**Rodless pneumatic cylinder, 300 mm stroke**

**Who needs it**
- Packaging and assembly plants that run and repair their own machines. They need a load moved 300 mm where a piston rod has no room to come out.
- The product is a double-acting rodless air cylinder with a short carriage travelling along its barrel.

**Performance**
- Thrust both ways: 435 N at 6 bar, 580 N at 8 bar. Supply 2 to 8 bar, filtered, dry or oiled.
- Up to 2 m/s with light loads.
- Payload 32 kg up to 0.35 m/s: 315 N square to the carriage face, pressing or lifting, and 67 N sideways. Offset loads run on the machine's own guide.
- Soft stops at both ends, adjustable with a hand tool.
- Leakage below 0.5 l/min at 6 bar.
- -20 to 80 °C, in dusty halls.

**Size and mass**
- Length: stroke plus 200 mm at most.
- Body within 70 × 70 mm without hose fittings; load face at most 75 mm above the base.
- Below 2.5 kg.

**Must fit**
- End brackets: four M5 threads on a 41 mm square.
- Load plate: four M5 threads on 55 × 16 mm.
- Pivot brackets: three 5.5 mm cross holes, 17.5 mm apart, 4.5 mm below the load face.
- G1/8 hose fittings. Both hoses must be able to come to one end, from the side or below.
- Drop-in switches: T-slot with 5.2 mm mouth, 6.5 mm inside, 5 mm deep.
- Clamps anywhere along the body.

**Upkeep**
- Wearing pieces replaced on site with hex keys and a pin punch.

**Business**
- 1,200 a year. Works cost at most 110 euros, tooling share included.
- We machine, press, cut sheet, assemble and test in house. Regular suppliers cover castings, forgings, profiles, plastics, rubber, springs, plating and standard pneumatic parts.

## Design

**Thrust, and how it gets out of the barrel**

The thrust sets the bore. A 32 mm piston has 804 mm², so 6 bar gives 483 N and leaves 48 N for friction above the required 435 N. At 8 bar it gives 643 N against 580 N. A 25 mm bore gives only 295 N at 6 bar, so 32 mm it is.

I weigh two ways of bringing that force outside. A magnetic coupling needs no opening and leaks nothing, but it takes magnet stacks in both piston and carriage, and it slips when the load hits something. The magnets work against the cost aim, and the operator would have to find the lost carriage. The other way is a slot along the barrel with a web through it. The permitted leakage leaves room for that, so I take the slot and spend the effort on closing it.

The piston gets two lip seals facing outward. Between them there is no pressure, so an inner band can leave the slot there, pass under the web and return. It dips 7.8 mm and is back in its seat about 44 mm from the middle, just where the seal groove starts. A thin cover strip closes the slot from outside and passes through a tunnel in the carriage.

**Fitting it into stroke plus 200**

The piston is 115 mm long over its noses and each cap is 20 mm thick, so the cylinder is 300 + 115 + 40 = 455 mm long. The cushions take no length of their own, because they lie inside the piston: a fixed tube in each cap enters a seal in the nose. A 28 mm spear on each nose would need caps more than 28 mm thick and make the cylinder at least 16 mm longer.

The bracket pattern sets the section. Screws on a 41 mm square in 8.5 mm counterbores span 49.5 mm, and I make the body 52 mm square. There is no room for separate cap screws and bracket threads, so each cap screw has an M5 thread in its head.

The bore axis lies 32 mm above the base. The slot then needs only 4 mm of wall above the bore, and the wall below has room for a 6.5 mm air gallery. With the bore at mid-height, 26 mm, that gallery, 8 mm off the middle and 10.5 mm above the base, would break into it. The gallery carries the left chamber's air to the right cap, so both hoses can come to one end.

**A barrel that opens under pressure**

The barrel is extruded 6063-T6. One die makes bore, galleries, switch slots and clamping grooves, which serves the cost aim better than milling them from a block. The same section in steel would weigh about 1.6 × 7.85 / 2.7 = 4.7 kg. A thin web closes the slot as extruded and keeps the bore round until the slot is milled open. The top is skimmed and the barrel is hard anodised.

A slotted tube spreads. I estimate about 0.2 mm at 8 bar, with about 120 MPa in a switch slot's corner. A bare steel inner band could bridge that, but it would seal metal on metal and need a finely finished seat along the whole slot. I choose polyurethane extruded round three steel cords: the cords take the pull, and feathered lips follow the seat. Two ribs snap 0.25 mm behind ridges in the slot and hold the band up when there is no air.

Every stroke loads the switch slot's corner with those 120 MPa, but in compression, because a barrel that bends open stretches at the bore and is squeezed outside. The pull comes at the bore behind the side slot, where the wall is 6.2 mm thick and its middle lies 19.1 mm from the axis. There 8 bar bends each millimetre of length with 0.8 × 16 × 19.1 × 1.33 = 325 N mm, which makes 6 × 325 / 6.2² = 51 MPa, and direct tension adds 3 MPa. From 0 to 54 MPa is 27 MPa either way, and round that mean the alloy stands about 65 × (1 − 27 / 240) = 58 MPa. Hard anodising can halve that, to about 29 MPa, so the wall isn't shown to last. Before release I must find the coated alloy's limit, and thicken the wall or thin the coating if it is too low; pressure cycling must still prove it.

The cover strip is stainless 301, 8 × 0.15 mm, pulled to 60 N, or 50 MPa.

**The yoke, where the thrust turns the corner**

Carriage, web and hub are one 6061-T6 extrusion, so the thrust crosses no joint between hub and load face. The web is 4 mm thick in a 5.2 mm slot. At 580 N the couple from the bore axis to the tunnel's floor is 580 × 21.55 mm = 12.5 N m. Over a 40 mm floor that makes 6 × 12,500 / 40² = 47 N/mm at its end. A 2.5 mm floor with 2.5 mm free beside the web sees 1.5 × 47 × 2.5 / 2.5² = 28 MPa nominal. I round the tunnel's lower corners to 0.8 mm and the web's roots to 1.5 mm. Even so I expect a peak of about 54 MPa, and more when the load lifts. The barrel's 6063-T6 has a fatigue limit of about 65 MPa, which is too close, so the yoke is 6061-T6. That is harder to extrude but good for about 65 × 97 / 69 = 91 MPa. A thicker floor would lift and bend the cover strip further, and the tunnel can't move up, because the cross holes lie only 0.75 mm above it.

A separate rolling guide would hold the carriage better but would cost too much for a 32 kg payload. Two greased acetal strips slide on the barrel's top instead. They bear on 2 × 6.4 × 71.2 = 911 mm², so 315 N makes 0.35 MPa. When the load lifts, guide tape on the two piston ends takes it in the bore. The acetal necks of the band guides keep the web off the slot's sides.

The piston ends are glass-filled nylon, moulded because each carries a curved ramp for the band. Their fits are turned afterwards. The 15 mm stubs sit in the yoke's hub and take the guide loads; a spring pin only keeps each one there. The guide tape has 0.16 mm of play when cold, since the nylon takes about 0.09 mm of it at 80 °C.

**Air and soft stops**

At 2 m/s the air moves at 804 × 2 / 33.2 = 48 m/s through the 6.5 mm drillings, and at 68 m/s in the one 5.5 mm airway in the left cap. Over about the last 24 mm the cushion tube closes the main way out, and the trapped air leaves past a brass needle with 1.5 mm of travel in three turns. A staked ring stops the needle from being screwed out under pressure. The load of 32 kg at 0.35 m/s brings 2 J; at 2 m/s the same 2 J allows about 1 kg in motion.

The caps are milled from 6061-T6. They differ in their drillings, so casting dies would serve 1,200 of each a year, and every bore would still need machining. Wipers, band guides and clamp blocks are moulded. Seals, O-rings, guide tape, pins, magnets, plugs and small screws are bought, apart from the moulded piston seals. Two magnets in the yoke work the user's switches. The cylinder itself has no cables.

**Putting it together, and taking it apart**

Each cap is fitted out first, with its tube, needle, ring and plugs. The piston is built up on the yoke, the band is threaded through it, and both go into the barrel. One run from end to end snaps the band in, and then the caps go on. The cover strip is threaded through the carriage, followed by wear strips and wipers. The clamp blocks grip both bands at any length, so the tails are pulled, clamped and trimmed in place and nobody has to cut a band to an exact length.

For upkeep, two screws release a wiper and the wear strips slide out. For the piston seals the operator frees the bands and takes off a cap. The piston ends come off with a 3 mm punch.

**Check against the brief**

- Thrust: to be tested. Friction may take 48 N at 6 bar and 63 N at 8 bar.
- Speed: to be tested, with about 1 kg in motion at 2 m/s.
- Payload and side force: to be tested. The strips carry 0.35 MPa from the payload alone; the thrust acts 33 mm below the load face, so it tilts the carriage and adds to this at one end. The weak spot is the yoke's floor: at 580 N of thrust with 315 N of lift I expect about 62 MPa against 91 MPa; 6063-T6 would stand only 65 MPa. The 67 N sideways and the yoke's anodising aren't in these figures; I have to work them in, and thicken the floor or leave it bare if the margin goes. A break would drop a hanging load, so it still needs an endurance test.
- Soft stops: adjustable at both ends with a 2.5 mm hex key. I estimate 3 J of capacity against 2 J; to be tested.
- Leakage: to be tested. I estimate 0.07 l/min at 20 °C and 0.27 l/min at 80 °C.
- Temperature: to be tested. The cover strip works at 0.8 to 0.9 of its estimated fatigue limit, the higher figure at 80 °C. At -20 °C the shrinking barrel takes about 49 of the strip's 50 MPa of pull, so pull and bends need working out again.
- Supply and dust: to be tested, from 2 bar (161 N before friction), with dry and oiled air.
- Length: met, stroke plus 155 mm of the 200 allowed.
- Body: met, within 70 × 70 mm: 52 × 52 mm along the barrel, 59.5 mm high over the clamp blocks at the ends, and 59.5 mm wide with the shipping plugs in.
- Load face: met, 65 mm above the base against 75 mm.
- Mass: about 2.1 kg by estimate; to be weighed.
- Brackets, load plate, cross holes, G1/8 ports and switch slots: met, with M5 on 41 × 41 and 55 × 16 mm, 5.5 mm holes 17.5 mm apart and 4.5 mm down, and slots 5.2 mm wide, 6.5 mm inside and 5 mm deep. Clamps grip anywhere along the barrel, but not on the caps, which is a miss: is the barrel enough for the buyer? If not, I have to work out grooves for the caps, since the barrel's would cut into the cap screws' counterbores. Both chambers reach the right cap, on opposite sides and from below.
- Upkeep: partly missed. Wipers, wear strips, guide tape and piston seals can be reached with hex keys and a 3 mm punch. New bands also need a cutter for their tails, the band guides are pressed on and must be prised off, and each needle's O-ring lies behind a staked ring. So the spares include a yoke with its magnets and band guides in and each cap with its needle in, at a higher price than the small parts. For the bands, may a cutter join the buyer's tools? If not, I have to work out band ends that need no trimming, which the model doesn't have. There is no adjuster for wear. A new, unloaded carriage rolls about half a degree each way, and worn strips and tape are replaced.
- Cost: not costed; it must be added up against 110 euros, tooling share included, before release. The extruded barrel and yoke, the milled caps and the plain sliding guide serve it.

design.py (build123d, millimetres) builds the pieces and their assembly, and ends with product, the parts list, where each made piece names the folder of its shop programs. Its other words: bodies: what moves as one, the first standing still; joins: how the copies of a body hold; joints: a tree, each at 0 in the pose drawn; holds_by: the pair that keeps a setting, or hand, or load; flexible: thin and springy; stops: copies that meet at the end of a range; order: each copy with the way it comes from, and how far; show: about six seconds of the product at work; set: formed after fitting; bends: pressed aside as the other moves; in_place: wound, tied or threaded where it sits; carries: the load of its use; yearly: how many are made in a year; spec: the ratings, loads, sizes and flows of such a product; drives: what moves each axis; tools: tool points with their payload. Part 1 of 2:

FILE: design.py
"""Rodless pneumatic cylinder with a short carriage: 32 mm bore, 300 mm stroke, adjustable cushions."""
from math import atan2, cos, radians, tan

from build123d import *


# Main sizes
BORE = 32
STROKE = 300
END_TO_CENTRE = 77.5  # end face to carriage centre at the end of the stroke
SQUARE = 52
HALF = SQUARE / 2
CORNER_R = 2.5
CAP_T = 20
LENGTH = STROKE + 2 * END_TO_CENTRE
BARREL_L = LENGTH - 2 * CAP_T
BORE_Z = 32
CARRIAGE_X = -16  # where the carriage stands, from mid-stroke
BOLT_SQUARE = 41
DRAFT = 0.6
SLOPE = tan(radians(DRAFT))
DRILL_POINT = 118

# Threads: diameter, pitch, tap drill
M3, M3_PITCH, M3_DRILL = 3, 0.5, 2.5
M5, M5_PITCH, M5_DRILL = 5, 0.8, 4.2
FINE, FINE_PITCH, FINE_DRILL = 6, 0.5, 5.5  # M6 x 0.5
PORT, PORT_PITCH, PORT_DRILL = 9.73, 0.907, 8.8  # G1/8 to ISO 228
THREAD_POINT = 0.6
M3_CLEAR, M3_COUNTERBORE, M3_HEAD_D, M3_HEAD_H = 3.4, 6, 5.5, 3
WIPER_SCREW_L, BLOCK_SCREW_L = 8, 10

# Barrel
VEE_FROM, VEE_TO, VEE_DEPTH = 13.8, 20.3, 4.8  # clamping grooves, from the middle of each face
VEE_ROOT_FROM, VEE_ROOT_TO = 15, 16.5
VEE_REBATE = 0.7
SENSOR_Z = 21.5
SENSOR_FLARE = 6.4  # width of a switch slot at the face
SENSOR_MOUTH, SENSOR_W, SENSOR_LIP, SENSOR_DEPTH = 5.2, 6.5, 1.4, 5
SENSOR_ENTRY_L = 28  # notch in the rear and bottom slots, which lets slide-in switches in as well
BULGE_FROM_Z, LEDGE_Z, LEDGE_DEPTH = 34.5, 28.7, 3.4
EDGE_R = 0.5
VOID_R = 1
VOIDS = [  # one side's hollows, as (y, z); below the bore's axis, where pressure bends it most, the wall is solid
    [(6.5, 50.2), (12.2, 50.2), (13.2, 44.6)],
    [(18.4, 32), (22, 32), (24, 35), (24, 38), (17.4, 39)],
]
GALLERY_Y, GALLERY_Z, GALLERY_D = 8, 10.5, 6.5
SEAT_W, SEAT_TOP_W, SEAT_Z = 9, 6.2, 48.7  # tapered seat of the inner band
SLOT_W, SLOT_TOP_W, RIDGE_Z, RIDGE_RISE = 5.2, 6, 50.5, 0.4
BRIDGE_Z = 51.1  # underside of the web that closes the slot as extruded; the cutter passes below it
SEAT_EDGE_Z = BORE_Z + ((BORE / 2) ** 2 - (SEAT_W / 2) ** 2) ** 0.5
BORE_LEAD_IN = 0.8
BARREL_TAP_DEPTH = 12

# Inner band and cover strip
BAND_FOOT_Z = BORE_Z + BORE / 2
BAND_WEB_Z, BAND_TOP_Z, BAND_GAP, BAND_PLAY = 49.7, 51.4, 3.8, 0.05
BAND_LIP_Z, BAND_LIP_T, BAND_LIP_W, BAND_LIP_ROOT_W = 47.5, 0.03, 9.2, 6  # feathered lips, free: the seat bends them down by 0.2, and they run out at its edge
BAND_CATCH, BAND_BEAD_H = 0.25, 0.2  # of each snap rib
CORD_D, CORD_PRIMER, CORD_Z, CORD_YS = 0.45, 0.015, 48.8, (-1.2, 0, 1.2)
BAND_DIP, BAND_HIGH_X, BAND_LOW_X, BAND_BEND_R = 7.8, 40, 22.5, 20  # its way under the yoke
BAND_END_DROP, BAND_END_HIGH_X, BAND_END_LOW_X = BAND_FOOT_Z - SEAT_EDGE_Z, 3, 11  # each pad presses it down onto the floor of the cap's channel
PAD_L, PAD_W, PAD_T, PAD_BITE, PAD_SEAT_D, PAD_SEAT_DEPTH = 7, 3.4, 1.5, 0.15, 2.2, 0.3
STRIP_W = 8
STRIP_T, STRIP_PLAY = 0.15, 0.3
STRIP_Z = SQUARE - STRIP_T
STRIP_LIFT, STRIP_LOW_X, STRIP_HIGH_X, STRIP_BEND_R = 3.35, 38, 23, 45  # its way through the carriage
STRIP_END_X, STRIP_END_R, STRIP_END_Z = 4.5, 2, 59  # where each clamp block turns it up by 45 degrees

# End caps: x runs outward from the barrel's end
SPIGOT_D, SPIGOT_L, SPIGOT_LEAD_IN = BORE - 0.2, 5.5, 0.5
SPIGOT_GROOVE_D, SPIGOT_GROOVE_W, SPIGOT_GROOVE_X = 28.8, 2.6, -3.1
RECESS_D = 25
TUBE_SEAT_D, TUBE_SEAT_L, AIRWAY_D, AIRWAY_DEPTH = 10, 7.5, 6.5, 13.5
BOLT_COUNTERBORE = 8.5
BOLT_CLEAR, BOLT_SEAT_X = 5.5, 4.8
CHANNEL_W, CHANNEL_ANGLE = 10, 82  # dovetail for the band's end
RUNOUT_R, RUNOUT_L, RUNOUT_WALL = 1.5, 3, 1  # its straight mouth behind the spigot, and the wall between this and the O-ring's groove
RUNOUT_X = SPIGOT_GROOVE_X + SPIGOT_GROOVE_W / 2 + RUNOUT_WALL + RUNOUT_R
PORT_X, HIGH_PORT_Z, LOW_PORT_Z = CAP_T - 8.5, 34.5, 17.5
PORT_DEPTH, PORT_DRILL_DEPTH = 8, 10
OWN_PORT_X, GALLERY_PORT_X = CAP_T - 7, CAP_T - 13  # bottom ports
RISER_SHIFT, LOW_WAY_SHIFT = 1, 1.5  # cross drillings lie off their ports' axes: the riser opens into the needle's room, the left cap's low one stays clear of it
LOW_WAY_D = 5.5  # narrower in the left cap, where it passes the throttle
GALLERY_SEAT_D, GALLERY_SEAT_DEPTH = 10, 1.15
NEEDLE_X, NEEDLE_Z = CAP_T - 13, LOW_PORT_Z
RING_D, RING_BORE, RING_RECESS, RING_RECESS_D = 8, 5.2, 0.5, 9.2
RING_T, RING_PLAY, STAKE = 1.7, 0.03, 0.5
RING_SEAT_DEPTH = RING_RECESS + RING_T
NEEDLE_BORE, NEEDLE_BORE_DEPTH, NEEDLE_TAP_DEPTH, NEEDLE_ROOM_DEPTH = 6.6, 7.1, 15.4, 21
THROTTLE_D, THROTTLE_DEPTH = 4, 27
BLEED_D, BLEED_Z, BLEED_DEPTH = 3, 20, 8
EDGE_BREAK = 0.3
PRESS = 0.04  # interference of the cushion tube

# Cap screw
BOLT_HEAD_D, BOLT_SOCKET = 8, 5
BOLT_HEAD_L, BOLT_SHANK_L, BOLT_NECK_D, BOLT_NECK_L = 15, 15, 4, 1.5
BOLT_SOCKET_DEPTH, MOUNT_DEPTH, MOUNT_DRILL_DEPTH = 3, 10, 11.5
SOCKET_PLAY = 0.04

# Cushion tube and needle
CUSHION = 24
TUBE_D, TUBE_STUB_L, TUBE_TAPER_L, TUBE_TIP_D = 12, 6.5, 2.5, 10.4
TUBE_L = CUSHION + 4
NEEDLE_NECK_D, NEEDLE_NECK_L, NEEDLE_HEAD_D, NEEDLE_HEAD_L = 4.8, 1.4, NEEDLE_BORE - 0.1, 2.8
NEEDLE_GROOVE_D, NEEDLE_GROOVE_W, NEEDLE_RELIEF_D, NEEDLE_RELIEF_L = 5, 1.4, 5.2, 1
NEEDLE_THREAD_L, NEEDLE_STEM_D, NEEDLE_TAPER, NEEDLE_TIP_L = 7.1, 4.6, 8, 3
NEEDLE_SOCKET, NEEDLE_SOCKET_DEPTH, NEEDLE_PILOT_DEPTH = 2.5, 2, 2.5
NEEDLE_TRAVEL = 1.5
THROTTLE_EDGE = NEEDLE_ROOM_DEPTH + (FINE_DRILL - THROTTLE_D) / 2 / tan(radians(DRILL_POINT / 2))
NEEDLE_OPEN = RING_SEAT_DEPTH - NEEDLE_NECK_L  # depth of its outer end, fully open
NEEDLE_SEAT_L = THROTTLE_EDGE - NEEDLE_OPEN - NEEDLE_TRAVEL  # outer end to the circle that shuts
NEEDLE_GROOVE_AT = NEEDLE_NECK_L + NEEDLE_HEAD_L / 2

# Yoke and carriage
CARRIAGE_L, CARRIAGE_W, CARRIAGE_TOP, CARRIAGE_BOTTOM = 86, 25, 65, 52.8
WIPER_T = 7
YOKE_L = CARRIAGE_L - 2 * WIPER_T
TOP_HOLES_X, TOP_HOLES_Y = 55, 16
TOP_TAP_DEPTH, TOP_DRILL_DEPTH = 9, 10.3
CROSS_D, CROSS_PITCH, CROSS_Z = 5.5, 17.5, CARRIAGE_TOP - 4.5
RELIEF_W, RELIEF_FLOOR_W, RELIEF_DEPTH, SCRIBE = 10, 7, 0.4, 0.3
TUNNEL_W, TUNNEL_FLOOR, TUNNEL_ROOF, TUNNEL_R = 9, 54.8, 57, 0.8
KEEL_W, KEEL_DEPTH = 9.5, 0.5  # between the wear strips; it thickens the tunnel's floor, which carries the thrust
KEEL_Z = CARRIAGE_BOTTOM - KEEL_DEPTH
WEB_T, WEB_ROOT_R, BODY_L, BODY_R, BODY_FLAT_Z = 4, 1.5, 36, 15.4, 20
FLOOR_L, WEB_STEP_Z = 40, 51  # the floor and the top of the web reach beyond the hub
GAP_R, SETBACK_R = 2, 1.5  # corners of the strip's gap, and inside corners at the ends of floor and web
HUB_BORE, HUB_LEAD_IN = 15, 0.5  # H7, takes both piston ends
BAND_TUNNEL = [(3, 38), (5, 39.5), (5, 43), (4, 44)]  # one side of the inner band's way through the yoke, as (y, z)
RAMP_ANGLE = 30  # of the lead-ins
PIN_D, PIN_L, PIN_WALL, PIN_X, PIN_LEAD_IN, PUNCH_D = 4, 24, 0.8, 10, 0.4, 3.1  # the smaller hole passes a 3 mm pin punch
MAGNET_D, MAGNET_L, MAGNET_Y, MAGNET_Z, MAGNET_PLAY = 5, 20, 9.7, 26.3, 0.1
WEAR_Y, WEAR_W, WEAR_GAP = 8.7, 7.2, 0.03
WEAR_END_PLAY = 0.4  # to each wiper, for the acetal to grow into when hot
WEAR_NECK_W, WEAR_ROOT_W, WEAR_TOP, WEAR_PLAY, GREASE_W, GREASE_DEPTH = 2.6, 3.4, 54, 0.15, 0.8, 0.3
WIPER_SCREW_Y, WIPER_SCREW_Z = 8, 60.7
WIPER_TAP_DEPTH, WIPER_DRILL_DEPTH = 4.8, 5.6

# Band guide: x runs from the middle of the yoke
GUIDE_X, GUIDE_PLAY, GUIDE_STEP_PLAY = 29, 0.03, 0.2
FOOT_RUN = BAND_HIGH_X - BAND_LOW_X - 1  # its foot rises more steeply than the band, which leaves it before its tip
SHOE_W, NECK_W, FOOT_W, FOOT_X, FOOT_Z = TUNNEL_W - 0.15, SLOT_W - 0.4, 9.8, 26, 46.7
GUIDE_POCKET_L, GUIDE_POCKET_H, GUIDE_POCKET_Z, GUIDE_WALL = 5, 4.5, 49.8, 2.5
PEG_D, PEG_L, PEG_PRESS = 2, 4, 0.1
PEGS = [(BODY_L / 2, 46), (FLOOR_L / 2, 52.9)]  # their roots, as (x, z)
PEG_REAM_DEPTH, PEG_DRILL, PEG_DRILL_DEPTH = 4.5, 1.9, 5.1

# Wiper
LIP_Z = SQUARE + 0.05
LIP_TIP_T, NOTCH_X, NOTCH_Z, NOTCH_MOUTH_Z = 0.6, 3.2, 54.1, 55.3
PILOT_W, PILOT_H, PILOT_L = TUNNEL_W - 0.4, 1.6, 2
WIPER_POCKET_W, WIPER_POCKET_H, WIPER_POCKET_Z, WIPER_WALL = 7, 5.5, 60, 2
WIPER_CORE_W, WIPER_CORE_H, WIPER_CORE_Z, WIPER_CORE_DEPTH = 6, 2.8, 56, 2.2

# Piston end: x runs from the middle of the yoke
NOSE_X = END_TO_CENTRE - CAP_T
NOSE_D, FLANGE_D, FLANGE_X, FLANGE_T = 23, 26.5, 50, 1.5
SEAL_SEAT_D, SEAL_GROOVE_W = 23, 5.8
SEAL_X = FLANGE_X - SEAL_GROOVE_W
LAND_D = BORE - 0.4  # backs the seal, and runs clear
TAPE_W, TAPE_T, TAPE_GAP, TAPE_PLAY = 15, 1.5, FOOT_W + 0.4, 0.16  # the play leaves the nylon room to grow when hot
TAPE_SEAT_D = BORE - 2 * TAPE_T - TAPE_PLAY  # turned to suit the gauged bore of each lot of barrels
LAND_X = BODY_L / 2 + TAPE_W + 0.2
CORE_FROM_R, CORE_TO_R, CORE_X, CORE_RIB, CORE_EDGE_Y = 9.2, 12.3, 42.2, 2, 6.4
STUB_D, STUB_X, STUB_LEAD_IN, STUB_CORE_D, STUB_CORE_X = HUB_BORE - 0.03, 0.3, 0.8, 9, 22.3
RAMP_W, RAMP_SLOT_W, RAMP_PLAY = 9.6, 4, 0.05
RAMP_DROP = 0.3  # the ramp's low end lies clear of the band, where the band guide holds it down
MOUTH_D, CAVITY_D, CAVITY_X = 16, TUBE_D + 1, 25
CUSHION_GROOVE_D, CUSHION_GROOVE_W, CUSHION_LIP = 18, 4.8, 2  # housing of a 12 x 18 x 4.8 cushion seal
CUSHION_SEAL_X = NOSE_X - CUSHION_LIP - CUSHION_GROOVE_W
CUSHION_SEAL = [(6.3, 0), (9.3, 0), (9.3, 4.8), (8, 4.8), (7.6, 2), (7.2, 2), (6.6, 4.4), (5.8, 4.4), (5.8, 3.8), (6.3, 1.8)]  # free section, as (radius, z)
NOSE_SLOT_W, NOSE_SLOT_DEPTH = 2.5, 1.2
SEAL_W, SEAL_HEEL_D, SEAL_SQUEEZE, SEAL_LIP, SEAL_VEE_DEPTH = 5.5, 31.6, 0.45, 1, 3

# Clamp block: x as on the cap, z from its underside
BLOCK_L, BLOCK_W, BLOCK_H, BLOCK_DRAFT, BLOCK_R = 21.5, 24, 7.5, 2, 0.6
BLOCK_SCREW_X, BLOCK_SCREW_Y = 10, 8
BLOCK_SEAT_Z, BLOCK_TAP_DEPTH = 4.3, 6.6
WINDOW_FROM, WINDOW_TO, WINDOW_W = 5, 11.8, 8.4
PRONG_L, PRONG_W, PRONG_DEPTH = 1.4, 1.8, 1.5
ANVIL_TOE_X = 6
DOG_X, DOG_HOLE = 15.8, 3.6
DOG_L, DOG_POINT_D, DOG_POINT_L = 8, 2, 1.75
SET_Z, SET_SLOT_W = 3.2, 4
SET_L, SET_CHAMFER = 8, 0.35
VENT_X, VENT_D = 2.6, 3
NUT_AF, NUT_T, NUT_PLAY, DOG_NUT_Z, SET_NUT_X = 5.5, 1.8, 0.15, 0.7, 1.6  # DIN 562
BLOCK_WALL, BLOCK_POCKET_L, BLOCK_POCKET_W, BLOCK_POCKET_XS = 2, 4.6, 5, (2.6, 16)

# Port plug and blanking plug
PLUG_D, PLUG_H, PLUG_RIBS, PLUG_RIB_R, PLUG_RIB_RISE = 19, 7.5, 12, 1.2, 0.5
PLUG_SOCKET, PLUG_SOCKET_DEPTH, PLUG_BOSS_D, PLUG_DISH = 5.5, 6, 12.5, 0.2
PLUG_SHANK_L, PLUG_WALL, PLUG_CORE_D, PLUG_RELIEF_D, PLUG_RELIEF_L = 6.3, 1.8, 5, 8.4, 1.5
BLANK_L, BLANK_SOCKET, BLANK_SOCKET_DEPTH = 6, 5, 4

BOLTS = [(y * BOLT_SQUARE / 2, HALF + z * BOLT_SQUARE / 2) for z in (1, -1) for y in (-1, 1)]
UP = (Align.CENTER, Align.CENTER, Align.MIN)
DOWN = (Align.CENTER, Align.CENTER, Align.MAX)


def point_length(d):
    """Length of a twist drill's point."""
    return d / 2 / tan(radians(DRILL_POINT / 2))


def aim(at, along):
    """Puts a piece's origin at a point, with its z along a direction."""
    return Plane(at, z_dir=along).location


def hole(at, along, d, depth, point=True, mouth=0):
    """The room that a drill leaves: full size to depth, with or without its point, and with a 45 degree mouth."""
    lip = [(d / 2 + mouth, 0), (d / 2, mouth)] if mouth else [(d / 2, 0)]
    with BuildPart(mode=Mode.PRIVATE) as room:
        with BuildSketch(Plane.XZ):
            Polygon((0, 0), *lip, (d / 2, depth), (0, depth + point_length(d) * point), align=None)
        revolve(axis=Axis.Z)
    return aim(at, along) * room.part


def tap_drill_depth(depth, pitch):
    return depth + 2 * pitch


def both_sides(half):
    """An outline that is symmetric about its first coordinate."""
    return half + [(-a, b) for a, b in reversed(half) if a]


def barrel_section():
    """The extrusion's section, as (y, z)."""
    # A web closes the slot, which keeps the bore round until it is milled open

    def vee(side):
        return [(side * VEE_FROM, 0), (side * VEE_ROOT_FROM, VEE_DEPTH), (side * VEE_ROOT_TO, VEE_DEPTH), (side * VEE_TO, 0)]

    def side_vee(side):
        *rest, (edge, _) = sorted(vee(side))
        return [(HALF - depth, HALF + z) for z, depth in rest] + [
            (HALF - VEE_REBATE, HALF + edge - VEE_REBATE / 2), (HALF - VEE_REBATE, HALF + edge + VEE_REBATE / 2), (HALF, HALF + edge + VEE_REBATE / 2)]

    tee = [(SENSOR_W / 2, SENSOR_DEPTH), (SENSOR_W / 2, SENSOR_LIP), (SENSOR_MOUTH / 2, SENSOR_LIP), (SENSOR_MOUTH / 2, (SENSOR_FLARE - SENSOR_MOUTH) / 2),
           (SENSOR_FLARE / 2, 0)]
    side_tee = [(HALF - depth, SENSOR_Z - z) for z, depth in reversed(tee)] + [(HALF - depth, SENSOR_Z + z) for z, depth in tee]
    lower = [(0, SENSOR_DEPTH), *tee, *vee(1), (HALF, 0), *side_vee(-1), *side_tee, (HALF, LEDGE_Z), (HALF - LEDGE_DEPTH, LEDGE_Z)]
    upper = [(HALF, BULGE_FROM_Z), *side_vee(1), (HALF, SQUARE), *[(y, SQUARE - depth) for y, depth in reversed(vee(1))], (0, SQUARE)]
    slot = [(SEAT_W / 2, SEAT_EDGE_Z), (SEAT_TOP_W / 2, SEAT_Z), (SLOT_W / 2, SEAT_Z), (SLOT_W / 2, RIDGE_Z), (SLOT_TOP_W / 2, RIDGE_Z + RIDGE_RISE),
            (SLOT_TOP_W / 2, BRIDGE_Z)]
    with BuildSketch(mode=Mode.PRIVATE) as section:
        with BuildLine():
            Polyline(lower)
            TangentArc(upper[0], lower[-1], tangent=(0, -1))
            Polyline(*upper, lower[0])
        make_face()
        fillet([v for v in section.vertices() if v.X > HALF - 0.01 and abs(v.Y - HALF) > HALF - 0.01], CORNER_R)
        fillet(section.vertices().sort_by_distance((HALF, HALF + VEE_FROM, 0))[0], CORNER_R / 2)
        sharp = [*vee(1), *[(y, SQUARE - depth) for y, depth in vee(1)], *side_vee(-1)[:3], *side_vee(1)[1:3], *lower[-2:],
                 tee[0], *side_tee[4:6]]
        fillet([section.vertices().sort_by_distance((*p, 0))[0] for p in sharp], EDGE_R)
        for void in VOIDS:
            with BuildSketch(mode=Mode.SUBTRACT) as hollow:
                Polygon(*void, align=None)
                fillet(hollow.vertices(), VOID_R)
        with Locations((GALLERY_Y, GALLERY_Z)):
            Circle(GALLERY_D / 2, mode=Mode.SUBTRACT)
        mirror(about=Plane.YZ)
        with Locations((0, BORE_Z)):
            Circle(BORE / 2, mode=Mode.SUBTRACT)
        Polygon(*both_sides(slot), align=None, mode=Mode.SUBTRACT)
    return section.sketch


def sensor_entries():
    """Where the rear and bottom switch slots meet the right end, and the way into them."""
    return [((BARREL_L / 2, HALF, SENSOR_Z), (0, -1, 0)), ((BARREL_L / 2, 0, 0), (0, 0, 1))]


def make_barrel():
    with BuildPart() as barrel:
        with BuildSketch(Plane.YZ):
            add(barrel_section())
        extrude(amount=BARREL_L / 2, both=True)
        with Locations((0, 0, SQUARE)):
            Box(BARREL_L, SLOT_TOP_W, SQUARE - RIDGE_Z - RIDGE_RISE, align=DOWN, mode=Mode.SUBTRACT)
            Box(BARREL_L, STRIP_W + 2 * STRIP_PLAY, STRIP_T, align=DOWN, mode=Mode.SUBTRACT)
        with Locations([Plane(mouth, x_dir=(1, 0, 0), z_dir=inward) for mouth, inward in sensor_entries()]):
            Box(SENSOR_ENTRY_L, SENSOR_W, SENSOR_LIP, align=(Align.MAX, Align.CENTER, Align.MIN), mode=Mode.SUBTRACT)
        for end in (-1, 1):
            x, inward = end * BARREL_L / 2, (-end, 0, 0)
            with Locations(Plane((x, 0, BORE_Z), z_dir=inward)):
                Cone(BORE / 2 + BORE_LEAD_IN, BORE / 2 - BORE_LEAD_IN, 2 * BORE_LEAD_IN / tan(radians(RAMP_ANGLE)), align=UP, mode=Mode.SUBTRACT)
            for y, z in BOLTS:
                add(hole((x, y, z), inward, M5, BARREL_TAP_DEPTH, point=False, mouth=EDGE_BREAK), mode=Mode.SUBTRACT)
                add(hole((x, y, z), inward, M5_DRILL, tap_drill_depth(BARREL_TAP_DEPTH, M5_PITCH)), mode=Mode.SUBTRACT)
    return barrel.part


def cap_ports(left):
    """Mouth and direction of a cap's G1/8 ports: high side, low side, bottom, and on the right cap the bottom port of the gallery."""
    ports = [((PORT_X, -HALF, HIGH_PORT_Z), (0, 1, 0)), ((PORT_X, HALF, LOW_PORT_Z), (0, -1, 0)), ((OWN_PORT_X, -GALLERY_Y, 0), (0, 0, 1))]
    return ports if left else ports + [((GALLERY_PORT_X, GALLERY_Y, 0), (0, 0, 1))]


def cap_airways(left):
    # Start, direction, diameter and depth of the drillings that carry the air
    ways = {
        "high": ((PORT_X, -HALF, HIGH_PORT_Z), (0, 1, 0), AIRWAY_D, HALF + 1),
        "riser": ((OWN_PORT_X - RISER_SHIFT, -GALLERY_Y, 0), (0, 0, 1), AIRWAY_D, HIGH_PORT_Z),
    }
    if left:  # the low port and the gallery both lead to this cap's own chamber
        ways["low"] = ((PORT_X + LOW_WAY_SHIFT, HALF, LOW_PORT_Z), (0, -1, 0), LOW_WAY_D, HALF + GALLERY_Y)
        ways["gallery"] = ((0, -GALLERY_Y, GALLERY_Z), (1, 0, 0), AIRWAY_D, OWN_PORT_X)
    else:  # the low port and the second bottom port lead through the gallery to the other chamber
        ways["low"] = ((PORT_X - RISER_SHIFT, HALF, LOW_PORT_Z), (0, -1, 0), AIRWAY_D, HALF - GALLERY_Y + 1)
        ways["gallery"] = ((0, GALLERY_Y, GALLERY_Z), (1, 0, 0), AIRWAY_D, GALLERY_PORT_X)
        ways["gallery riser"] = ((GALLERY_PORT_X + RISER_SHIFT, GALLERY_Y, 0), (0, 0, 1), AIRWAY_D, LOW_PORT_Z + 2)
    return ways


def ring_seat(staked):
    """The room for the needle ring, along z from the cap's side. Staking turns its rim down over the ring's chamfer."""
    r = RING_D / 2
    bored = [(r + EDGE_BREAK, 0), (r, EDGE_BREAK)]
    turned_down = [(RING_RECESS_D / 2, 0), (RING_RECESS_D / 2 - RING_RECESS, RING_RECESS), (r - STAKE, RING_RECESS), (r, RING_RECESS + STAKE)]
    with BuildPart(mode=Mode.PRIVATE) as room:
        with BuildSketch(Plane.XZ):
            Polygon((0, 0), *(turned_down if staked else bored), (r, RING_SEAT_DEPTH), (0, RING_SEAT_DEPTH), align=None)
        revolve(axis=Axis.Z)
    return room.part


def end_cap(left, staked=True):
    spigot_r, groove_r = SPIGOT_D / 2, SPIGOT_GROOVE_D / 2
    groove_from, groove_to = SPIGOT_GROOVE_X - SPIGOT_GROOVE_W / 2, SPIGOT_GROOVE_X + SPIGOT_GROOVE_W / 2
    channel_top = CHANNEL_W / 2 - (SQUARE - SEAT_EDGE_Z) / tan(radians(CHANNEL_ANGLE))
    with BuildPart() as cap:
        with BuildSketch(Plane.YZ):
            with Locations((0, HALF)):
                RectangleRounded(SQUARE, SQUARE, CORNER_R)
        extrude(amount=CAP_T)
        chamfer(cap.faces().sort_by(Axis.X)[-1].edges(), EDGE_BREAK)
        # Channel for the band's end
        with BuildSketch(Plane.YZ):
            Polygon(*both_sides([(CHANNEL_W / 2, SEAT_EDGE_Z), (channel_top, SQUARE)]), align=None)
        extrude(amount=CAP_T, mode=Mode.SUBTRACT)
        # Spigot with its O-ring groove, round the recess for the piston's nose
        with BuildSketch(Plane.XY.offset(BORE_Z)):
            Polygon((0, RECESS_D / 2), (0, spigot_r), (groove_to, spigot_r), (groove_to, groove_r), (groove_from, groove_r), (groove_from, spigot_r),
                    (SPIGOT_LEAD_IN - SPIGOT_L, spigot_r), (-SPIGOT_L, spigot_r - SPIGOT_LEAD_IN), (-SPIGOT_L, RECESS_D / 2), align=None)
        revolve(axis=Axis((0, 0, BORE_Z), (1, 0, 0)))
        with BuildSketch(Plane.XY.offset(SEAT_EDGE_Z)):
            with Locations(((RUNOUT_X + RUNOUT_L) / 2, 0)):
                RectangleRounded(RUNOUT_L - RUNOUT_X + 2 * RUNOUT_R, CHANNEL_W, RUNOUT_R)
        extrude(amount=SQUARE - SEAT_EDGE_Z, mode=Mode.SUBTRACT)
        holes = [
            hole((0, 0, BORE_Z), (1, 0, 0), TUBE_SEAT_D, TUBE_SEAT_L, point=False, mouth=EDGE_BREAK),
            hole((0, 0, BORE_Z), (1, 0, 0), AIRWAY_D, AIRWAY_DEPTH),
            hole((-SPIGOT_L, 0, BLEED_Z), (1, 0, 0), BLEED_D, SPIGOT_L + BLEED_DEPTH),
            hole(cap_airways(left)["gallery"][0], (1, 0, 0), GALLERY_SEAT_D, GALLERY_SEAT_DEPTH, point=False),
        ]
        # Cap screws and the clamp block's screws
        for y, z in BOLTS:
            holes.append(hole((CAP_T, y, z), (-1, 0, 0), BOLT_COUNTERBORE, CAP_T - BOLT_SEAT_X, point=False, mouth=EDGE_BREAK))
            holes.append(hole((CAP_T, y, z), (-1, 0, 0), BOLT_CLEAR, CAP_T, point=False))
        for side in (-1, 1):
            mouth = (BLOCK_SCREW_X, side * BLOCK_SCREW_Y, SQUARE)
            holes.append(hole(mouth, (0, 0, -1), M3, BLOCK_TAP_DEPTH, point=False, mouth=EDGE_BREAK))
            holes.append(hole(mouth, (0, 0, -1), M3_DRILL, tap_drill_depth(BLOCK_TAP_DEPTH, M3_PITCH)))
        # Ports and airways
        for mouth, along in cap_ports(left):
            holes.append(hole(mouth, along, PORT, PORT_DEPTH, point=False, mouth=EDGE_BREAK))
            holes.append(hole(mouth, along, PORT_DRILL, PORT_DRILL_DEPTH, point=False))
        holes += [hole(*way) for way in cap_airways(left).values()]
        # Cushion needle: ring seat, seal bore, thread, room and throttle
        mouth, along = (NEEDLE_X, -HALF, NEEDLE_Z), (0, 1, 0)
        holes += [
            aim(mouth, along) * ring_seat(staked),
            hole(mouth, along, NEEDLE_BORE, NEEDLE_BORE_DEPTH, point=False),
            hole((NEEDLE_X, RING_SEAT_DEPTH - HALF, NEEDLE_Z), along, NEEDLE_BORE, RING_T, point=False, mouth=EDGE_BREAK),
            hole(mouth, along, FINE, NEEDLE_TAP_DEPTH, point=False),
            hole(mouth, along, FINE_DRILL, NEEDLE_ROOM_DEPTH),
            hole(mouth, along, THROTTLE_D, THROTTLE_DEPTH),
        ]
        for room in holes:
            add(room, mode=Mode.SUBTRACT)
    return cap.part


def make_left_cap():
    return end_cap(left=True)


def make_right_cap():
    return end_cap(left=False)


def make_cap_screw():
    """Holds the cap; the M5 thread in its head takes the user's mounting screw. Both are tightened to 2.5 N m."""
    with BuildPart() as screw:
        with BuildSketch(Plane.XZ):
            Polygon((0, -BOLT_SHANK_L), (M5 / 2 - THREAD_POINT, -BOLT_SHANK_L), (M5 / 2, THREAD_POINT - BOLT_SHANK_L), (M5 / 2, -BOLT_NECK_L), (BOLT_NECK_D / 2, -BOLT_NECK_L),
                    (BOLT_NECK_D / 2, 0), (BOLT_HEAD_D / 2, 0), (BOLT_HEAD_D / 2, BOLT_HEAD_L - EDGE_BREAK), (BOLT_HEAD_D / 2 - EDGE_BREAK, BOLT_HEAD_L),
                    (0, BOLT_HEAD_L), align=None)
        revolve(axis=Axis.Z)
        add(hole((0, 0, BOLT_HEAD_L), (0, 0, -1), M5, MOUNT_DEPTH, point=False), mode=Mode.SUBTRACT)
        add(hole((0, 0, BOLT_HEAD_L), (0, 0, -1), M5_DRILL, MOUNT_DRILL_DEPTH), mode=Mode.SUBTRACT)
        with BuildSketch(Plane.XY.offset(BOLT_HEAD_L)):
            RegularPolygon((BOLT_SOCKET + SOCKET_PLAY) / 2, 6, major_radius=False)
        extrude(amount=-BOLT_SOCKET_DEPTH, mode=Mode.SUBTRACT)
    return screw.part


def make_cushion_tube():
    # Carries the air, and shuts the main exhaust when it enters the cushion seal
    stub_r = (TUBE_SEAT_D + PRESS) / 2
    with BuildPart() as tube:
        with BuildSketch(Plane.XZ):
            Polygon((AIRWAY_D / 2, -TUBE_STUB_L), (stub_r - EDGE_BREAK, -TUBE_STUB_L), (stub_r, 1 - TUBE_STUB_L), (stub_r, 0), (TUBE_D / 2, 0),
                    (TUBE_D / 2, TUBE_L - TUBE_TAPER_L), (TUBE_TIP_D / 2, TUBE_L), (AIRWAY_D / 2, TUBE_L), align=None)
        revolve(axis=Axis.Z)
    return tube.part


def needle_outline():
    """(radius, depth) from the socket end to the tip."""
    head_end = NEEDLE_NECK_L + NEEDLE_HEAD_L
    thread_from = head_end + NEEDLE_RELIEF_L
    thread_to = thread_from + NEEDLE_THREAD_L
    slope = tan(radians(NEEDLE_TAPER))
    groove_from, groove_to = NEEDLE_GROOVE_AT - NEEDLE_GROOVE_W / 2, NEEDLE_GROOVE_AT + NEEDLE_GROOVE_W / 2
    return [(NEEDLE_NECK_D / 2, 0), (NEEDLE_NECK_D / 2, NEEDLE_NECK_L), (NEEDLE_HEAD_D / 2, NEEDLE_NECK_L), (NEEDLE_HEAD_D / 2, groove_from),
            (NEEDLE_GROOVE_D / 2, groove_from), (NEEDLE_GROOVE_D / 2, groove_to), (NEEDLE_HEAD_D / 2, groove_to), (NEEDLE_HEAD_D / 2, head_end),
            (NEEDLE_RELIEF_D / 2, head_end), (NEEDLE_RELIEF_D / 2, thread_from), (FINE / 2, thread_from), (FINE / 2, thread_to - FINE_PITCH),
            (FINE / 2 - FINE_PITCH, thread_to), (NEEDLE_STEM_D / 2, thread_to), (NEEDLE_STEM_D / 2, NEEDLE_SEAT_L - (NEEDLE_STEM_D - THROTTLE_D) / 2 / slope),
            (THROTTLE_D / 2 - NEEDLE_TIP_L * slope, NEEDLE_SEAT_L + NEEDLE_TIP_L)]


def make_needle():
    with BuildPart() as needle:
        with BuildSketch(Plane.XZ):
            Polygon((0, 0), *needle_outline(), (0, NEEDLE_SEAT_L + NEEDLE_TIP_L), align=None)
        revolve(axis=Axis.Z)
        add(hole((0, 0, 0), (0, 0, 1), NEEDLE_SOCKET, NEEDLE_PILOT_DEPTH), mode=Mode.SUBTRACT)
        with BuildSketch():
            RegularPolygon((NEEDLE_SOCKET + SOCKET_PLAY) / 2, 6, major_radius=False)
        extrude(amount=NEEDLE_SOCKET_DEPTH, mode=Mode.SUBTRACT)
    return needle.part


def make_needle_ring():
    """Keeps the needle from being screwed out under pressure; the cap's rim is staked over its chamfer."""
    with BuildPart() as ring:
        Cylinder((RING_D - RING_PLAY) / 2, RING_T, align=UP)
        chamfer(ring.edges().sort_by(Axis.Z)[0], STAKE)
        Hole(RING_BORE / 2)
    return ring.part


def dovetail(play):
    """One side of a wear strip's dovetail, as (y, z) about its middle; play widens it to its groove."""
    return [(WEAR_NECK_W / 2 + play, CARRIAGE_BOTTOM), (WEAR_ROOT_W / 2 + play, WEAR_TOP - WEAR_PLAY + play)]


def wear_section(stock=0):
    """A wear strip: a wide sole with a grease groove, which bears on the carriage's underside, and the dovetail that keeps it there."""
    sole = SQUARE + WEAR_GAP
    return both_sides([(GREASE_W / 2, sole + GREASE_DEPTH), (GREASE_W / 2, sole - stock), (WEAR_W / 2, sole - stock), (WEAR_W / 2, CARRIAGE_BOTTOM), *dovetail(0)])


def relief_section():
    """The shallow channel along the top of the carriage and the wipers."""
    return both_sides([(RELIEF_FLOOR_W / 2, CARRIAGE_TOP - RELIEF_DEPTH), (RELIEF_W / 2, CARRIAGE_TOP)])


def yoke_section(bore=HUB_BORE):
    """The extrusion's section, as (y, z): carriage, keel, web, and the hub that runs in the bore."""
    keel = both_sides([(KEEL_W / 2 - KEEL_DEPTH, KEEL_Z), (KEEL_W / 2, CARRIAGE_BOTTOM)])
    web_roots = both_sides([(WEB_T / 2, BORE_Z + BODY_R), (WEB_T / 2, KEEL_Z)])
    with BuildSketch(mode=Mode.PRIVATE) as section:
        with Locations((0, CARRIAGE_BOTTOM)):
            RectangleRounded(CARRIAGE_W, CARRIAGE_TOP - CARRIAGE_BOTTOM, EDGE_R, align=(Align.CENTER, Align.MIN))
        Polygon(*keel, align=None)
        with Locations((0, BORE_Z)):
            Circle(BODY_R)
            Rectangle(WEB_T, CARRIAGE_BOTTOM - BORE_Z, align=(Align.CENTER, Align.MIN))
            Circle(bore / 2, mode=Mode.SUBTRACT)
        for corners, radius in ((web_roots, WEB_ROOT_R), (keel, EDGE_R)):
            fillet([section.vertices().sort_by_distance((*p, 0))[0] for p in corners], radius)
        Rectangle(SQUARE, BODY_FLAT_Z, align=(Align.CENTER, Align.MIN), mode=Mode.SUBTRACT)
        Polygon(*both_sides(BAND_TUNNEL), align=None, mode=Mode.SUBTRACT)
        with BuildSketch(mode=Mode.SUBTRACT) as tunnel:
            with Locations((0, TUNNEL_FLOOR)):
                Rectangle(TUNNEL_W, TUNNEL_ROOF - TUNNEL_FLOOR, align=(Align.CENTER, Align.MIN))
            fillet(tunnel.vertices().group_by(Axis.Y)[0], TUNNEL_R)
            fillet(tunnel.vertices().group_by(Axis.Y)[-1], EDGE_R)
        Polygon(*relief_section(), align=None, mode=Mode.SUBTRACT)
        with Locations((-WEAR_Y, 0), (WEAR_Y, 0)):
            Polygon(*both_sides(dovetail(WEAR_PLAY)), align=None, mode=Mode.SUBTRACT)
        with Locations((-CARRIAGE_W / 2, CROSS_Z), (CARRIAGE_W / 2, CROSS_Z)):
            RegularPolygon(SCRIBE, 4, mode=Mode.SUBTRACT)
    return section.sketch


def make_yoke():
    with BuildPart() as yoke:
        with BuildSketch(Plane.YZ):
            add(yoke_section())
        extrude(amount=YOKE_L / 2, both=True)
        for end in (-1, 1):
            inward = (-end, 0, 0)
            # Hub, web and tunnel floor end short of the carriage, so that both bands can leave the slot
            for length, width, top in ((FLOOR_L, SQUARE, CARRIAGE_BOTTOM), (BODY_L, SQUARE, WEB_STEP_Z), (FLOOR_L, TUNNEL_W, TUNNEL_FLOOR + GAP_R)):
                with BuildPart(mode=Mode.SUBTRACT) as setback:
                    with BuildSketch(Plane.YZ.offset(end * length / 2)):
                        RectangleRounded(width, top, GAP_R, align=(Align.CENTER, Align.MIN))
                    extrude(amount=YOKE_L, dir=(end, 0, 0))
                    fillet(setback.faces().sort_by(Axis((0, 0, 0), inward))[-1].edges(), SETBACK_R)
            add(hole((end * BODY_L / 2, 0, BORE_Z), inward, HUB_BORE, BODY_L / 2, point=False, mouth=HUB_LEAD_IN), mode=Mode.SUBTRACT)
            for x, z in PEGS:
                add(hole((end * x, 0, z), inward, PEG_D, PEG_REAM_DEPTH, point=False), mode=Mode.SUBTRACT)
                add(hole((end * x, 0, z), inward, PEG_DRILL, PEG_DRILL_DEPTH), mode=Mode.SUBTRACT)
            # The pin stops on the end of its hole, and is driven out again through the smaller one
            mouth = (end * PIN_X, BODY_R, BORE_Z)
            add(hole(mouth, (0, -1, 0), PIN_D, BODY_R + PIN_L / 2, mouth=PIN_LEAD_IN), mode=Mode.SUBTRACT)
            add(hole(mouth, (0, -1, 0), PUNCH_D, 2 * BODY_R), mode=Mode.SUBTRACT)
            for side in (-1, 1):
                mouth = (end * YOKE_L / 2, side * WIPER_SCREW_Y, WIPER_SCREW_Z)
                add(hole(mouth, inward, M3, WIPER_TAP_DEPTH, point=False, mouth=EDGE_BREAK), mode=Mode.SUBTRACT)
                add(hole(mouth, inward, M3_DRILL, WIPER_DRILL_DEPTH, point=False), mode=Mode.SUBTRACT)
                mouth = (end * TOP_HOLES_X / 2, side * TOP_HOLES_Y / 2, CARRIAGE_TOP)
                add(hole(mouth, (0, 0, -1), M5, TOP_TAP_DEPTH, point=False, mouth=EDGE_BREAK), mode=Mode.SUBTRACT)
                add(hole(mouth, (0, 0, -1), M5_DRILL, TOP_DRILL_DEPTH, point=False), mode=Mode.SUBTRACT)
        with BuildSketch(Plane.XZ):
            with Locations((0, CROSS_Z)):
                with GridLocations(CROSS_PITCH, 0, 3, 1):
                    Circle(CROSS_D / 2)
        extrude(amount=HALF, both=True, mode=Mode.SUBTRACT)
        for side in (-1, 1):
            add(hole((BODY_L / 2, side * MAGNET_Y, MAGNET_Z), (-1, 0, 0), MAGNET_D + MAGNET_PLAY, (BODY_L + MAGNET_L) / 2), mode=Mode.SUBTRACT)
    return yoke.part


def make_wear_strip():
    # Slides greased on the barrel beside the cover strip; the pair takes the payload and the roll
    with BuildPart() as strip:
        with BuildSketch(Plane.YZ):
            Polygon(*wear_section(), align=None)
        extrude(amount=YOKE_L / 2 - WEAR_END_PLAY, both=True)
    return strip.part

def make_band_guide():
    # Its shoe lifts the cover strip and its foot holds the inner band down, both clear of the yoke; their pull seats it on the web
    # Its neck keeps the web off the slot's ridges; its foot clocks the piston end and the guide ring
    back, shoe_back = BODY_L / 2, FLOOR_L / 2
    rib = BAND_TOP_Z + GUIDE_PLAY - CORD_Z
    band_angle, strip_slope = atan2(BAND_DIP, FOOT_RUN), STRIP_LIFT / (STRIP_LOW_X - STRIP_HIGH_X)
    low_x, low_z, high_z = BAND_LOW_X - rib * tan(band_angle / 2), CORD_Z - BAND_DIP + rib, STRIP_Z + STRIP_LIFT - GUIDE_PLAY
    with BuildPart() as guide:
        with BuildSketch(Plane.XZ) as side:
            Polygon((back, low_z), (low_x, low_z), (GUIDE_X, low_z + (GUIDE_X - low_x) * tan(band_angle)),
                    (GUIDE_X, high_z - (GUIDE_X - STRIP_HIGH_X) * strip_slope), (STRIP_HIGH_X, high_z), (back, high_z), align=None)
            fillet(side.vertices().sort_by_distance((low_x, low_z, 0))[0], BAND_BEND_R - rib - 0.5)
            fillet(side.vertices().sort_by_distance((STRIP_HIGH_X, high_z, 0))[0], STRIP_BEND_R - 1)
            fillet(side.vertices().group_by(Axis.X)[-1], EDGE_R)
        extrude(amount=FOOT_W / 2, taper=DRAFT)
        with BuildSketch(Plane.XZ.offset(NECK_W / 2)):
            Polygon((back, FOOT_Z), (FOOT_X, FOOT_Z), (FOOT_X, low_z), (GUIDE_X, low_z), (GUIDE_X, CARRIAGE_BOTTOM), (back, CARRIAGE_BOTTOM), align=None)
        extrude(amount=FOOT_W / 2, mode=Mode.SUBTRACT)
        # Its back steps forward with the web
        with BuildSketch(Plane.XZ):
            step_z = WEB_STEP_Z - GUIDE_STEP_PLAY
            Polygon((back, step_z - (shoe_back - back)), (shoe_back, step_z), (shoe_back, TUNNEL_ROOF), (back, TUNNEL_ROOF), align=None)
        extrude(amount=FOOT_W / 2, taper=-DRAFT, mode=Mode.SUBTRACT)
        # The shoe's side, bevelled at the back to clear the rounded end of the tunnel's floor
        with BuildSketch(Plane.XY.offset(CARRIAGE_BOTTOM)):
            Polygon((shoe_back, -FOOT_W), (back + GUIDE_X, -FOOT_W), (back + GUIDE_X, -SHOE_W / 2), (shoe_back + SETBACK_R, -SHOE_W / 2),
                    (shoe_back, SETBACK_R - SHOE_W / 2), align=None)
        extrude(amount=STRIP_LIFT, mode=Mode.SUBTRACT)
        with BuildSketch(Plane.XZ.offset(GUIDE_WALL / 2)):
            with Locations(((back + GUIDE_X) / 2, GUIDE_POCKET_Z)):
                RectangleRounded(GUIDE_POCKET_L, GUIDE_POCKET_H, VOID_R)
        extrude(amount=NECK_W / 2, mode=Mode.SUBTRACT)
        mirror(about=Plane.XZ)
        with Locations([Plane((x + 1, 0, z), z_dir=(-1, 0, 0)) for x, z in PEGS]):
            Cylinder((PEG_D + PEG_PRESS) / 2, PEG_L + 1, align=UP)
        chamfer([guide.edges().filter_by(GeomType.CIRCLE).sort_by_distance((x - PEG_L, 0, z))[0] for x, z in PEGS], EDGE_BREAK)
    return guide.part


def make_wiper():
    """Closes the carriage's end. The taut cover strip bears up against its lip, which the play of its screws lets be set just clear of the barrel."""
    with BuildPart() as wiper:
        with BuildSketch(Plane.YZ):
            with Locations((0, SQUARE - 1)):
                RectangleRounded(CARRIAGE_W, CARRIAGE_TOP - SQUARE + 1, EDGE_R, align=(Align.CENTER, Align.MIN))
            Polygon(*relief_section(), align=None, mode=Mode.SUBTRACT)
        extrude(amount=WIPER_T, taper=DRAFT)
        with BuildSketch(Plane.XZ):
            Polygon((0, HALF), (WIPER_T, HALF), (WIPER_T, LIP_Z), (0, CARRIAGE_BOTTOM), align=None)
            Polygon((NOTCH_X, NOTCH_Z), (WIPER_T, LIP_Z + LIP_TIP_T), (WIPER_T, NOTCH_MOUTH_Z), align=None)
        extrude(amount=HALF, both=True, mode=Mode.SUBTRACT)
        with BuildSketch(Plane.YZ):
            with Locations((0, TUNNEL_ROOF - 0.2 - PILOT_H / 2)):
                RectangleRounded(PILOT_W, PILOT_H, EDGE_R)
        extrude(amount=-PILOT_L, taper=3)
        with BuildSketch(Plane.YZ):
            with Locations((0, WIPER_POCKET_Z)):
                RectangleRounded(WIPER_POCKET_W, WIPER_POCKET_H, VOID_R)
        extrude(amount=WIPER_T - WIPER_WALL, taper=1, mode=Mode.SUBTRACT)
        with BuildSketch(Plane.YZ):
            with Locations((-WIPER_SCREW_Y, WIPER_CORE_Z), (WIPER_SCREW_Y, WIPER_CORE_Z)):
                RectangleRounded(WIPER_CORE_W, WIPER_CORE_H, VOID_R)
        extrude(amount=WIPER_CORE_DEPTH, mode=Mode.SUBTRACT)
        with Locations([Plane.YZ.offset(WIPER_T) * Pos(side * WIPER_SCREW_Y, WIPER_SCREW_Z) for side in (-1, 1)]):
            CounterBoreHole(M3_CLEAR / 2, M3_COUNTERBORE / 2, M3_HEAD_H)
    return wiper.part


def piston_outline():
    """(x, radius) of the finished outside: stub, guide ring's seat, land, seal groove, flange and nose."""
    back = BODY_L / 2
    return [(STUB_X, STUB_D / 2 - STUB_LEAD_IN * tan(radians(RAMP_ANGLE))), (STUB_X + STUB_LEAD_IN, STUB_D / 2), (back, STUB_D / 2), (back, TAPE_SEAT_D / 2),
            (LAND_X, TAPE_SEAT_D / 2), (LAND_X, LAND_D / 2), (SEAL_X, LAND_D / 2), (SEAL_X, SEAL_SEAT_D / 2),
            (FLANGE_X, SEAL_SEAT_D / 2), (FLANGE_X, FLANGE_D / 2), (FLANGE_X + FLANGE_T / 2, FLANGE_D / 2), (FLANGE_X + FLANGE_T, FLANGE_D / 2 - FLANGE_T / 2),
            (FLANGE_X + FLANGE_T, NOSE_D / 2), (NOSE_X, NOSE_D / 2 - 0.1)]


def piston_cavity():
    """(x, radius) of the room for the cushion tube, from the nose inward. Its step backs the cushion seal to within 0.5 of the tube."""
    return [(NOSE_X, MOUTH_D / 2 + 0.1), (CUSHION_SEAL_X, MOUTH_D / 2), (CUSHION_SEAL_X, CAVITY_D / 2),
            (CAVITY_X, CAVITY_D / 2 - (CUSHION_SEAL_X - CAVITY_X) * SLOPE), (CAVITY_X, 0)]


def piston_body(outline):
    """A piston end as moulded, with that outline: band ramp, coring and nose slots."""
    back, high = BODY_L / 2 - 1, CORD_Z - BORE_Z
    low = high - BAND_DIP - RAMP_DROP
    with BuildPart(mode=Mode.PRIVATE) as body:
        with BuildSketch():
            Polygon((outline[0][0], 0), *outline, *piston_cavity(), align=None)
        revolve(axis=Axis.X)
        # Ramp on which the inner band rises into its seat, crowned like the bore so that it bears under the ribs and not on the lips
        with BuildPart(mode=Mode.SUBTRACT):
            with BuildLine(Plane.XZ) as way:
                FilletPolyline((back, low), (BAND_LOW_X, low), (BAND_HIGH_X, high), (FLANGE_X, high), radius=BAND_BEND_R)
            with BuildSketch(Plane.YZ.offset(back)):
                Rectangle(RAMP_W + 2, BORE / 2 + 2, align=(Align.CENTER, Align.MIN))
                with Locations((0, low - high - RAMP_PLAY)):
                    Circle(BORE / 2, mode=Mode.SUBTRACT)
            sweep(path=way.wires()[0])
            with BuildSketch():
                flare = RAMP_W / 2 + (SEAL_X - back) * SLOPE
                Polygon((back, -flare), (SEAL_X, -RAMP_W / 2), (SEAL_X, RAMP_W / 2), (back, flare), align=None)
            extrude(amount=BORE, mode=Mode.INTERSECT)
        # Coring between hub and skirt, down the middle of the ramp, and in the stub
        with BuildSketch(Plane.YZ.offset(back)) as coring:
            Circle(CORE_TO_R)
            Circle(CORE_FROM_R, mode=Mode.SUBTRACT)
            Rectangle(2 * CORE_EDGE_Y, BORE, align=(Align.CENTER, Align.MIN), mode=Mode.SUBTRACT)
            Rectangle(2 * BORE, CORE_RIB, mode=Mode.SUBTRACT)
            Rectangle(CORE_RIB, 2 * BORE, mode=Mode.SUBTRACT)
            with Locations((0, CORE_FROM_R)):
                Rectangle(RAMP_SLOT_W, BORE, align=(Align.CENTER, Align.MIN))
            fillet(coring.vertices(), 0.8)
        extrude(amount=CORE_X - back, taper=DRAFT, mode=Mode.SUBTRACT)
        with BuildSketch(Plane.YZ):
            Circle(STUB_CORE_D / 2)
        extrude(amount=STUB_CORE_X, taper=DRAFT, mode=Mode.SUBTRACT)
        # Slots that let air out of the nose while it rests on the cap
        with BuildSketch(Plane.YZ.offset(NOSE_X)):
            Rectangle(BORE, NOSE_SLOT_W, rotation=45)
            Rectangle(BORE, NOSE_SLOT_W, rotation=-45)
        extrude(amount=-NOSE_SLOT_DEPTH, mode=Mode.SUBTRACT)
    return body.part


def make_piston_end():
    # Carries the guide ring and both seals, and lifts the inner band into its seat
    # Its stub in the yoke's bore takes the guide loads; the pin only keeps it there
    with BuildPart() as piston:
        add(piston_body(piston_outline()))
        with Locations(Plane.YZ.offset(NOSE_X - CUSHION_LIP)):
            Cylinder(CUSHION_GROOVE_D / 2, CUSHION_GROOVE_W, align=DOWN, mode=Mode.SUBTRACT)
        for side in (-1, 1):
            add(hole((PIN_X, side * STUB_D / 2, 0), (0, -side, 0), PIN_D, STUB_D / 2, point=False, mouth=PIN_LEAD_IN), mode=Mode.SUBTRACT)
    return piston.part


def seal_lips():
    """Radii of the piston seal's inner and outer lip, as moulded."""
    return SEAL_SEAT_D / 2 - SEAL_SQUEEZE, BORE / 2 + SEAL_SQUEEZE


def seal_vee():
    """(radius, z) of the groove between the lips."""
    inner, outer = seal_lips()
    middle = (inner + outer) / 2
    return [(outer - SEAL_LIP, SEAL_W), (middle + 0.4, SEAL_W - SEAL_VEE_DEPTH), (middle - 0.4, SEAL_W - SEAL_VEE_DEPTH), (inner + SEAL_LIP, SEAL_W)]


def make_piston_seal():
    # Lip seal 32 x 23 x 5.5
    inner, outer = seal_lips()
    knee = SEAL_W - SEAL_VEE_DEPTH
    with BuildPart() as seal:
        with BuildSketch(Plane.XZ):
            Polygon((SEAL_SEAT_D / 2 + 0.05, 0), (SEAL_HEEL_D / 2 - 0.05, 0), (SEAL_HEEL_D / 2, knee), (outer, SEAL_W), *seal_vee(), (inner, SEAL_W),
                    (SEAL_SEAT_D / 2, knee), align=None)
        revolve(axis=Axis.Z)
    return seal.part


def band_section():
    """The inner band's free section, as (y, z): a foot with two thin lips, which the air presses onto the seat as the slot spreads,
    and two ribs that bend inward to snap behind the slot's ridges."""
    tip, rib, bead = BAND_LIP_W / 2, SLOT_W / 2 - BAND_PLAY, SLOT_W / 2 + BAND_CATCH
    shoulder_z, bead_z = SEAT_Z - BAND_PLAY, RIDGE_Z + BAND_CATCH
    half = [(tip, BAND_LIP_Z), (tip, BAND_LIP_Z + BAND_LIP_T), (BAND_LIP_ROOT_W / 2, shoulder_z), (rib, shoulder_z), (rib, RIDGE_Z - BAND_PLAY), (bead, bead_z),
            (bead, bead_z + BAND_BEAD_H), (rib - BAND_PLAY, BAND_TOP_Z), (BAND_GAP / 2, BAND_TOP_Z), (BAND_GAP / 2, BAND_WEB_Z)]
    with BuildSketch(mode=Mode.PRIVATE) as section:
        with BuildLine():
            Polyline(both_sides(half))
            ThreePointArc((-tip, BAND_LIP_Z), (0, BAND_FOOT_Z), half[0])
        make_face()
        with Locations([(y, CORD_Z) for y in CORD_YS]):
            Circle(CORD_D / 2 + CORD_PRIMER, mode=Mode.SUBTRACT)
    return section.sketch


def band_way():
    """The line of the inner band's cords, from end face to end face."""
    low, clamped = CORD_Z - BAND_DIP, CORD_Z - BAND_END_DROP
    dip = [(CARRIAGE_X - BAND_HIGH_X, CORD_Z), (CARRIAGE_X - BAND_LOW_X, low), (CARRIAGE_X + BAND_LOW_X, low), (CARRIAGE_X + BAND_HIGH_X, CORD_Z)]
    end = [(BARREL_L / 2 + BAND_END_HIGH_X, CORD_Z), (BARREL_L / 2 + BAND_END_LOW_X, clamped), (LENGTH / 2, clamped)]
    with BuildLine(Plane.XZ, mode=Mode.PRIVATE) as way:
        FilletPolyline(*[(-x, z) for x, z in reversed(end)], *dip, *end, radius=BAND_BEND_R)
    return way.wires()[0]


def make_inner_band():
    # Polyurethane of 50 Shore D, extruded round three steel cords; drawn as piston and pads bend it, with its tail trimmed off
    with BuildPart() as band:
        with BuildSketch(Plane.YZ.offset(-LENGTH / 2)):
            with Locations((0, -BAND_END_DROP)):
                add(band_section())
        sweep(path=band_way())
    return band.part


def make_band_pad():
    # Spreads the band screw's 200 N over the band's cords; the dog point stands in its seat
    with BuildPart() as pad:
        with BuildSketch():
            RectangleRounded(PAD_L, PAD_W, EDGE_R)
        extrude(amount=PAD_T)
        add(hole((0, 0, PAD_T), (0, 0, -1), PAD_SEAT_D, PAD_SEAT_DEPTH), mode=Mode.SUBTRACT)
    return pad.part


def strip_way():
    """The cover strip's middle line."""
    low, bend = STRIP_Z + STRIP_T / 2, BARREL_L / 2 + STRIP_END_X
    high, end = low + STRIP_LIFT, bend + STRIP_END_Z - low
    with BuildLine(Plane.XZ, mode=Mode.PRIVATE) as way:
        FilletPolyline((-end, STRIP_END_Z), (-bend, low), (CARRIAGE_X - STRIP_LOW_X, low), (CARRIAGE_X - STRIP_HIGH_X, high), (CARRIAGE_X + STRIP_HIGH_X, high),
                       (CARRIAGE_X + STRIP_LOW_X, low), (bend, low), (end, STRIP_END_Z), radius=[r + STRIP_T / 2 for r in (STRIP_END_R, *[STRIP_BEND_R] * 4, STRIP_END_R)])
    return way.wires()[0]


def make_cover_strip():
    # Goes in flat; drawn as the band guides lift it and the clamp blocks turn its ends up, with its tail trimmed off
    way = strip_way()
    with BuildPart() as strip:
        with BuildSketch(Plane(way @ 0, x_dir=(0, 1, 0), z_dir=way % 0)):
            Rectangle(STRIP_W, STRIP_T)
        sweep(path=way)
    return strip.part


def strip_face_x(z, side):
    """On a clamp block, x of the turned-up strip's upper (-1) or lower (1) face at that height."""
    return STRIP_END_X + z + STRIP_T / 2 * (1 + side / cos(radians(45)))
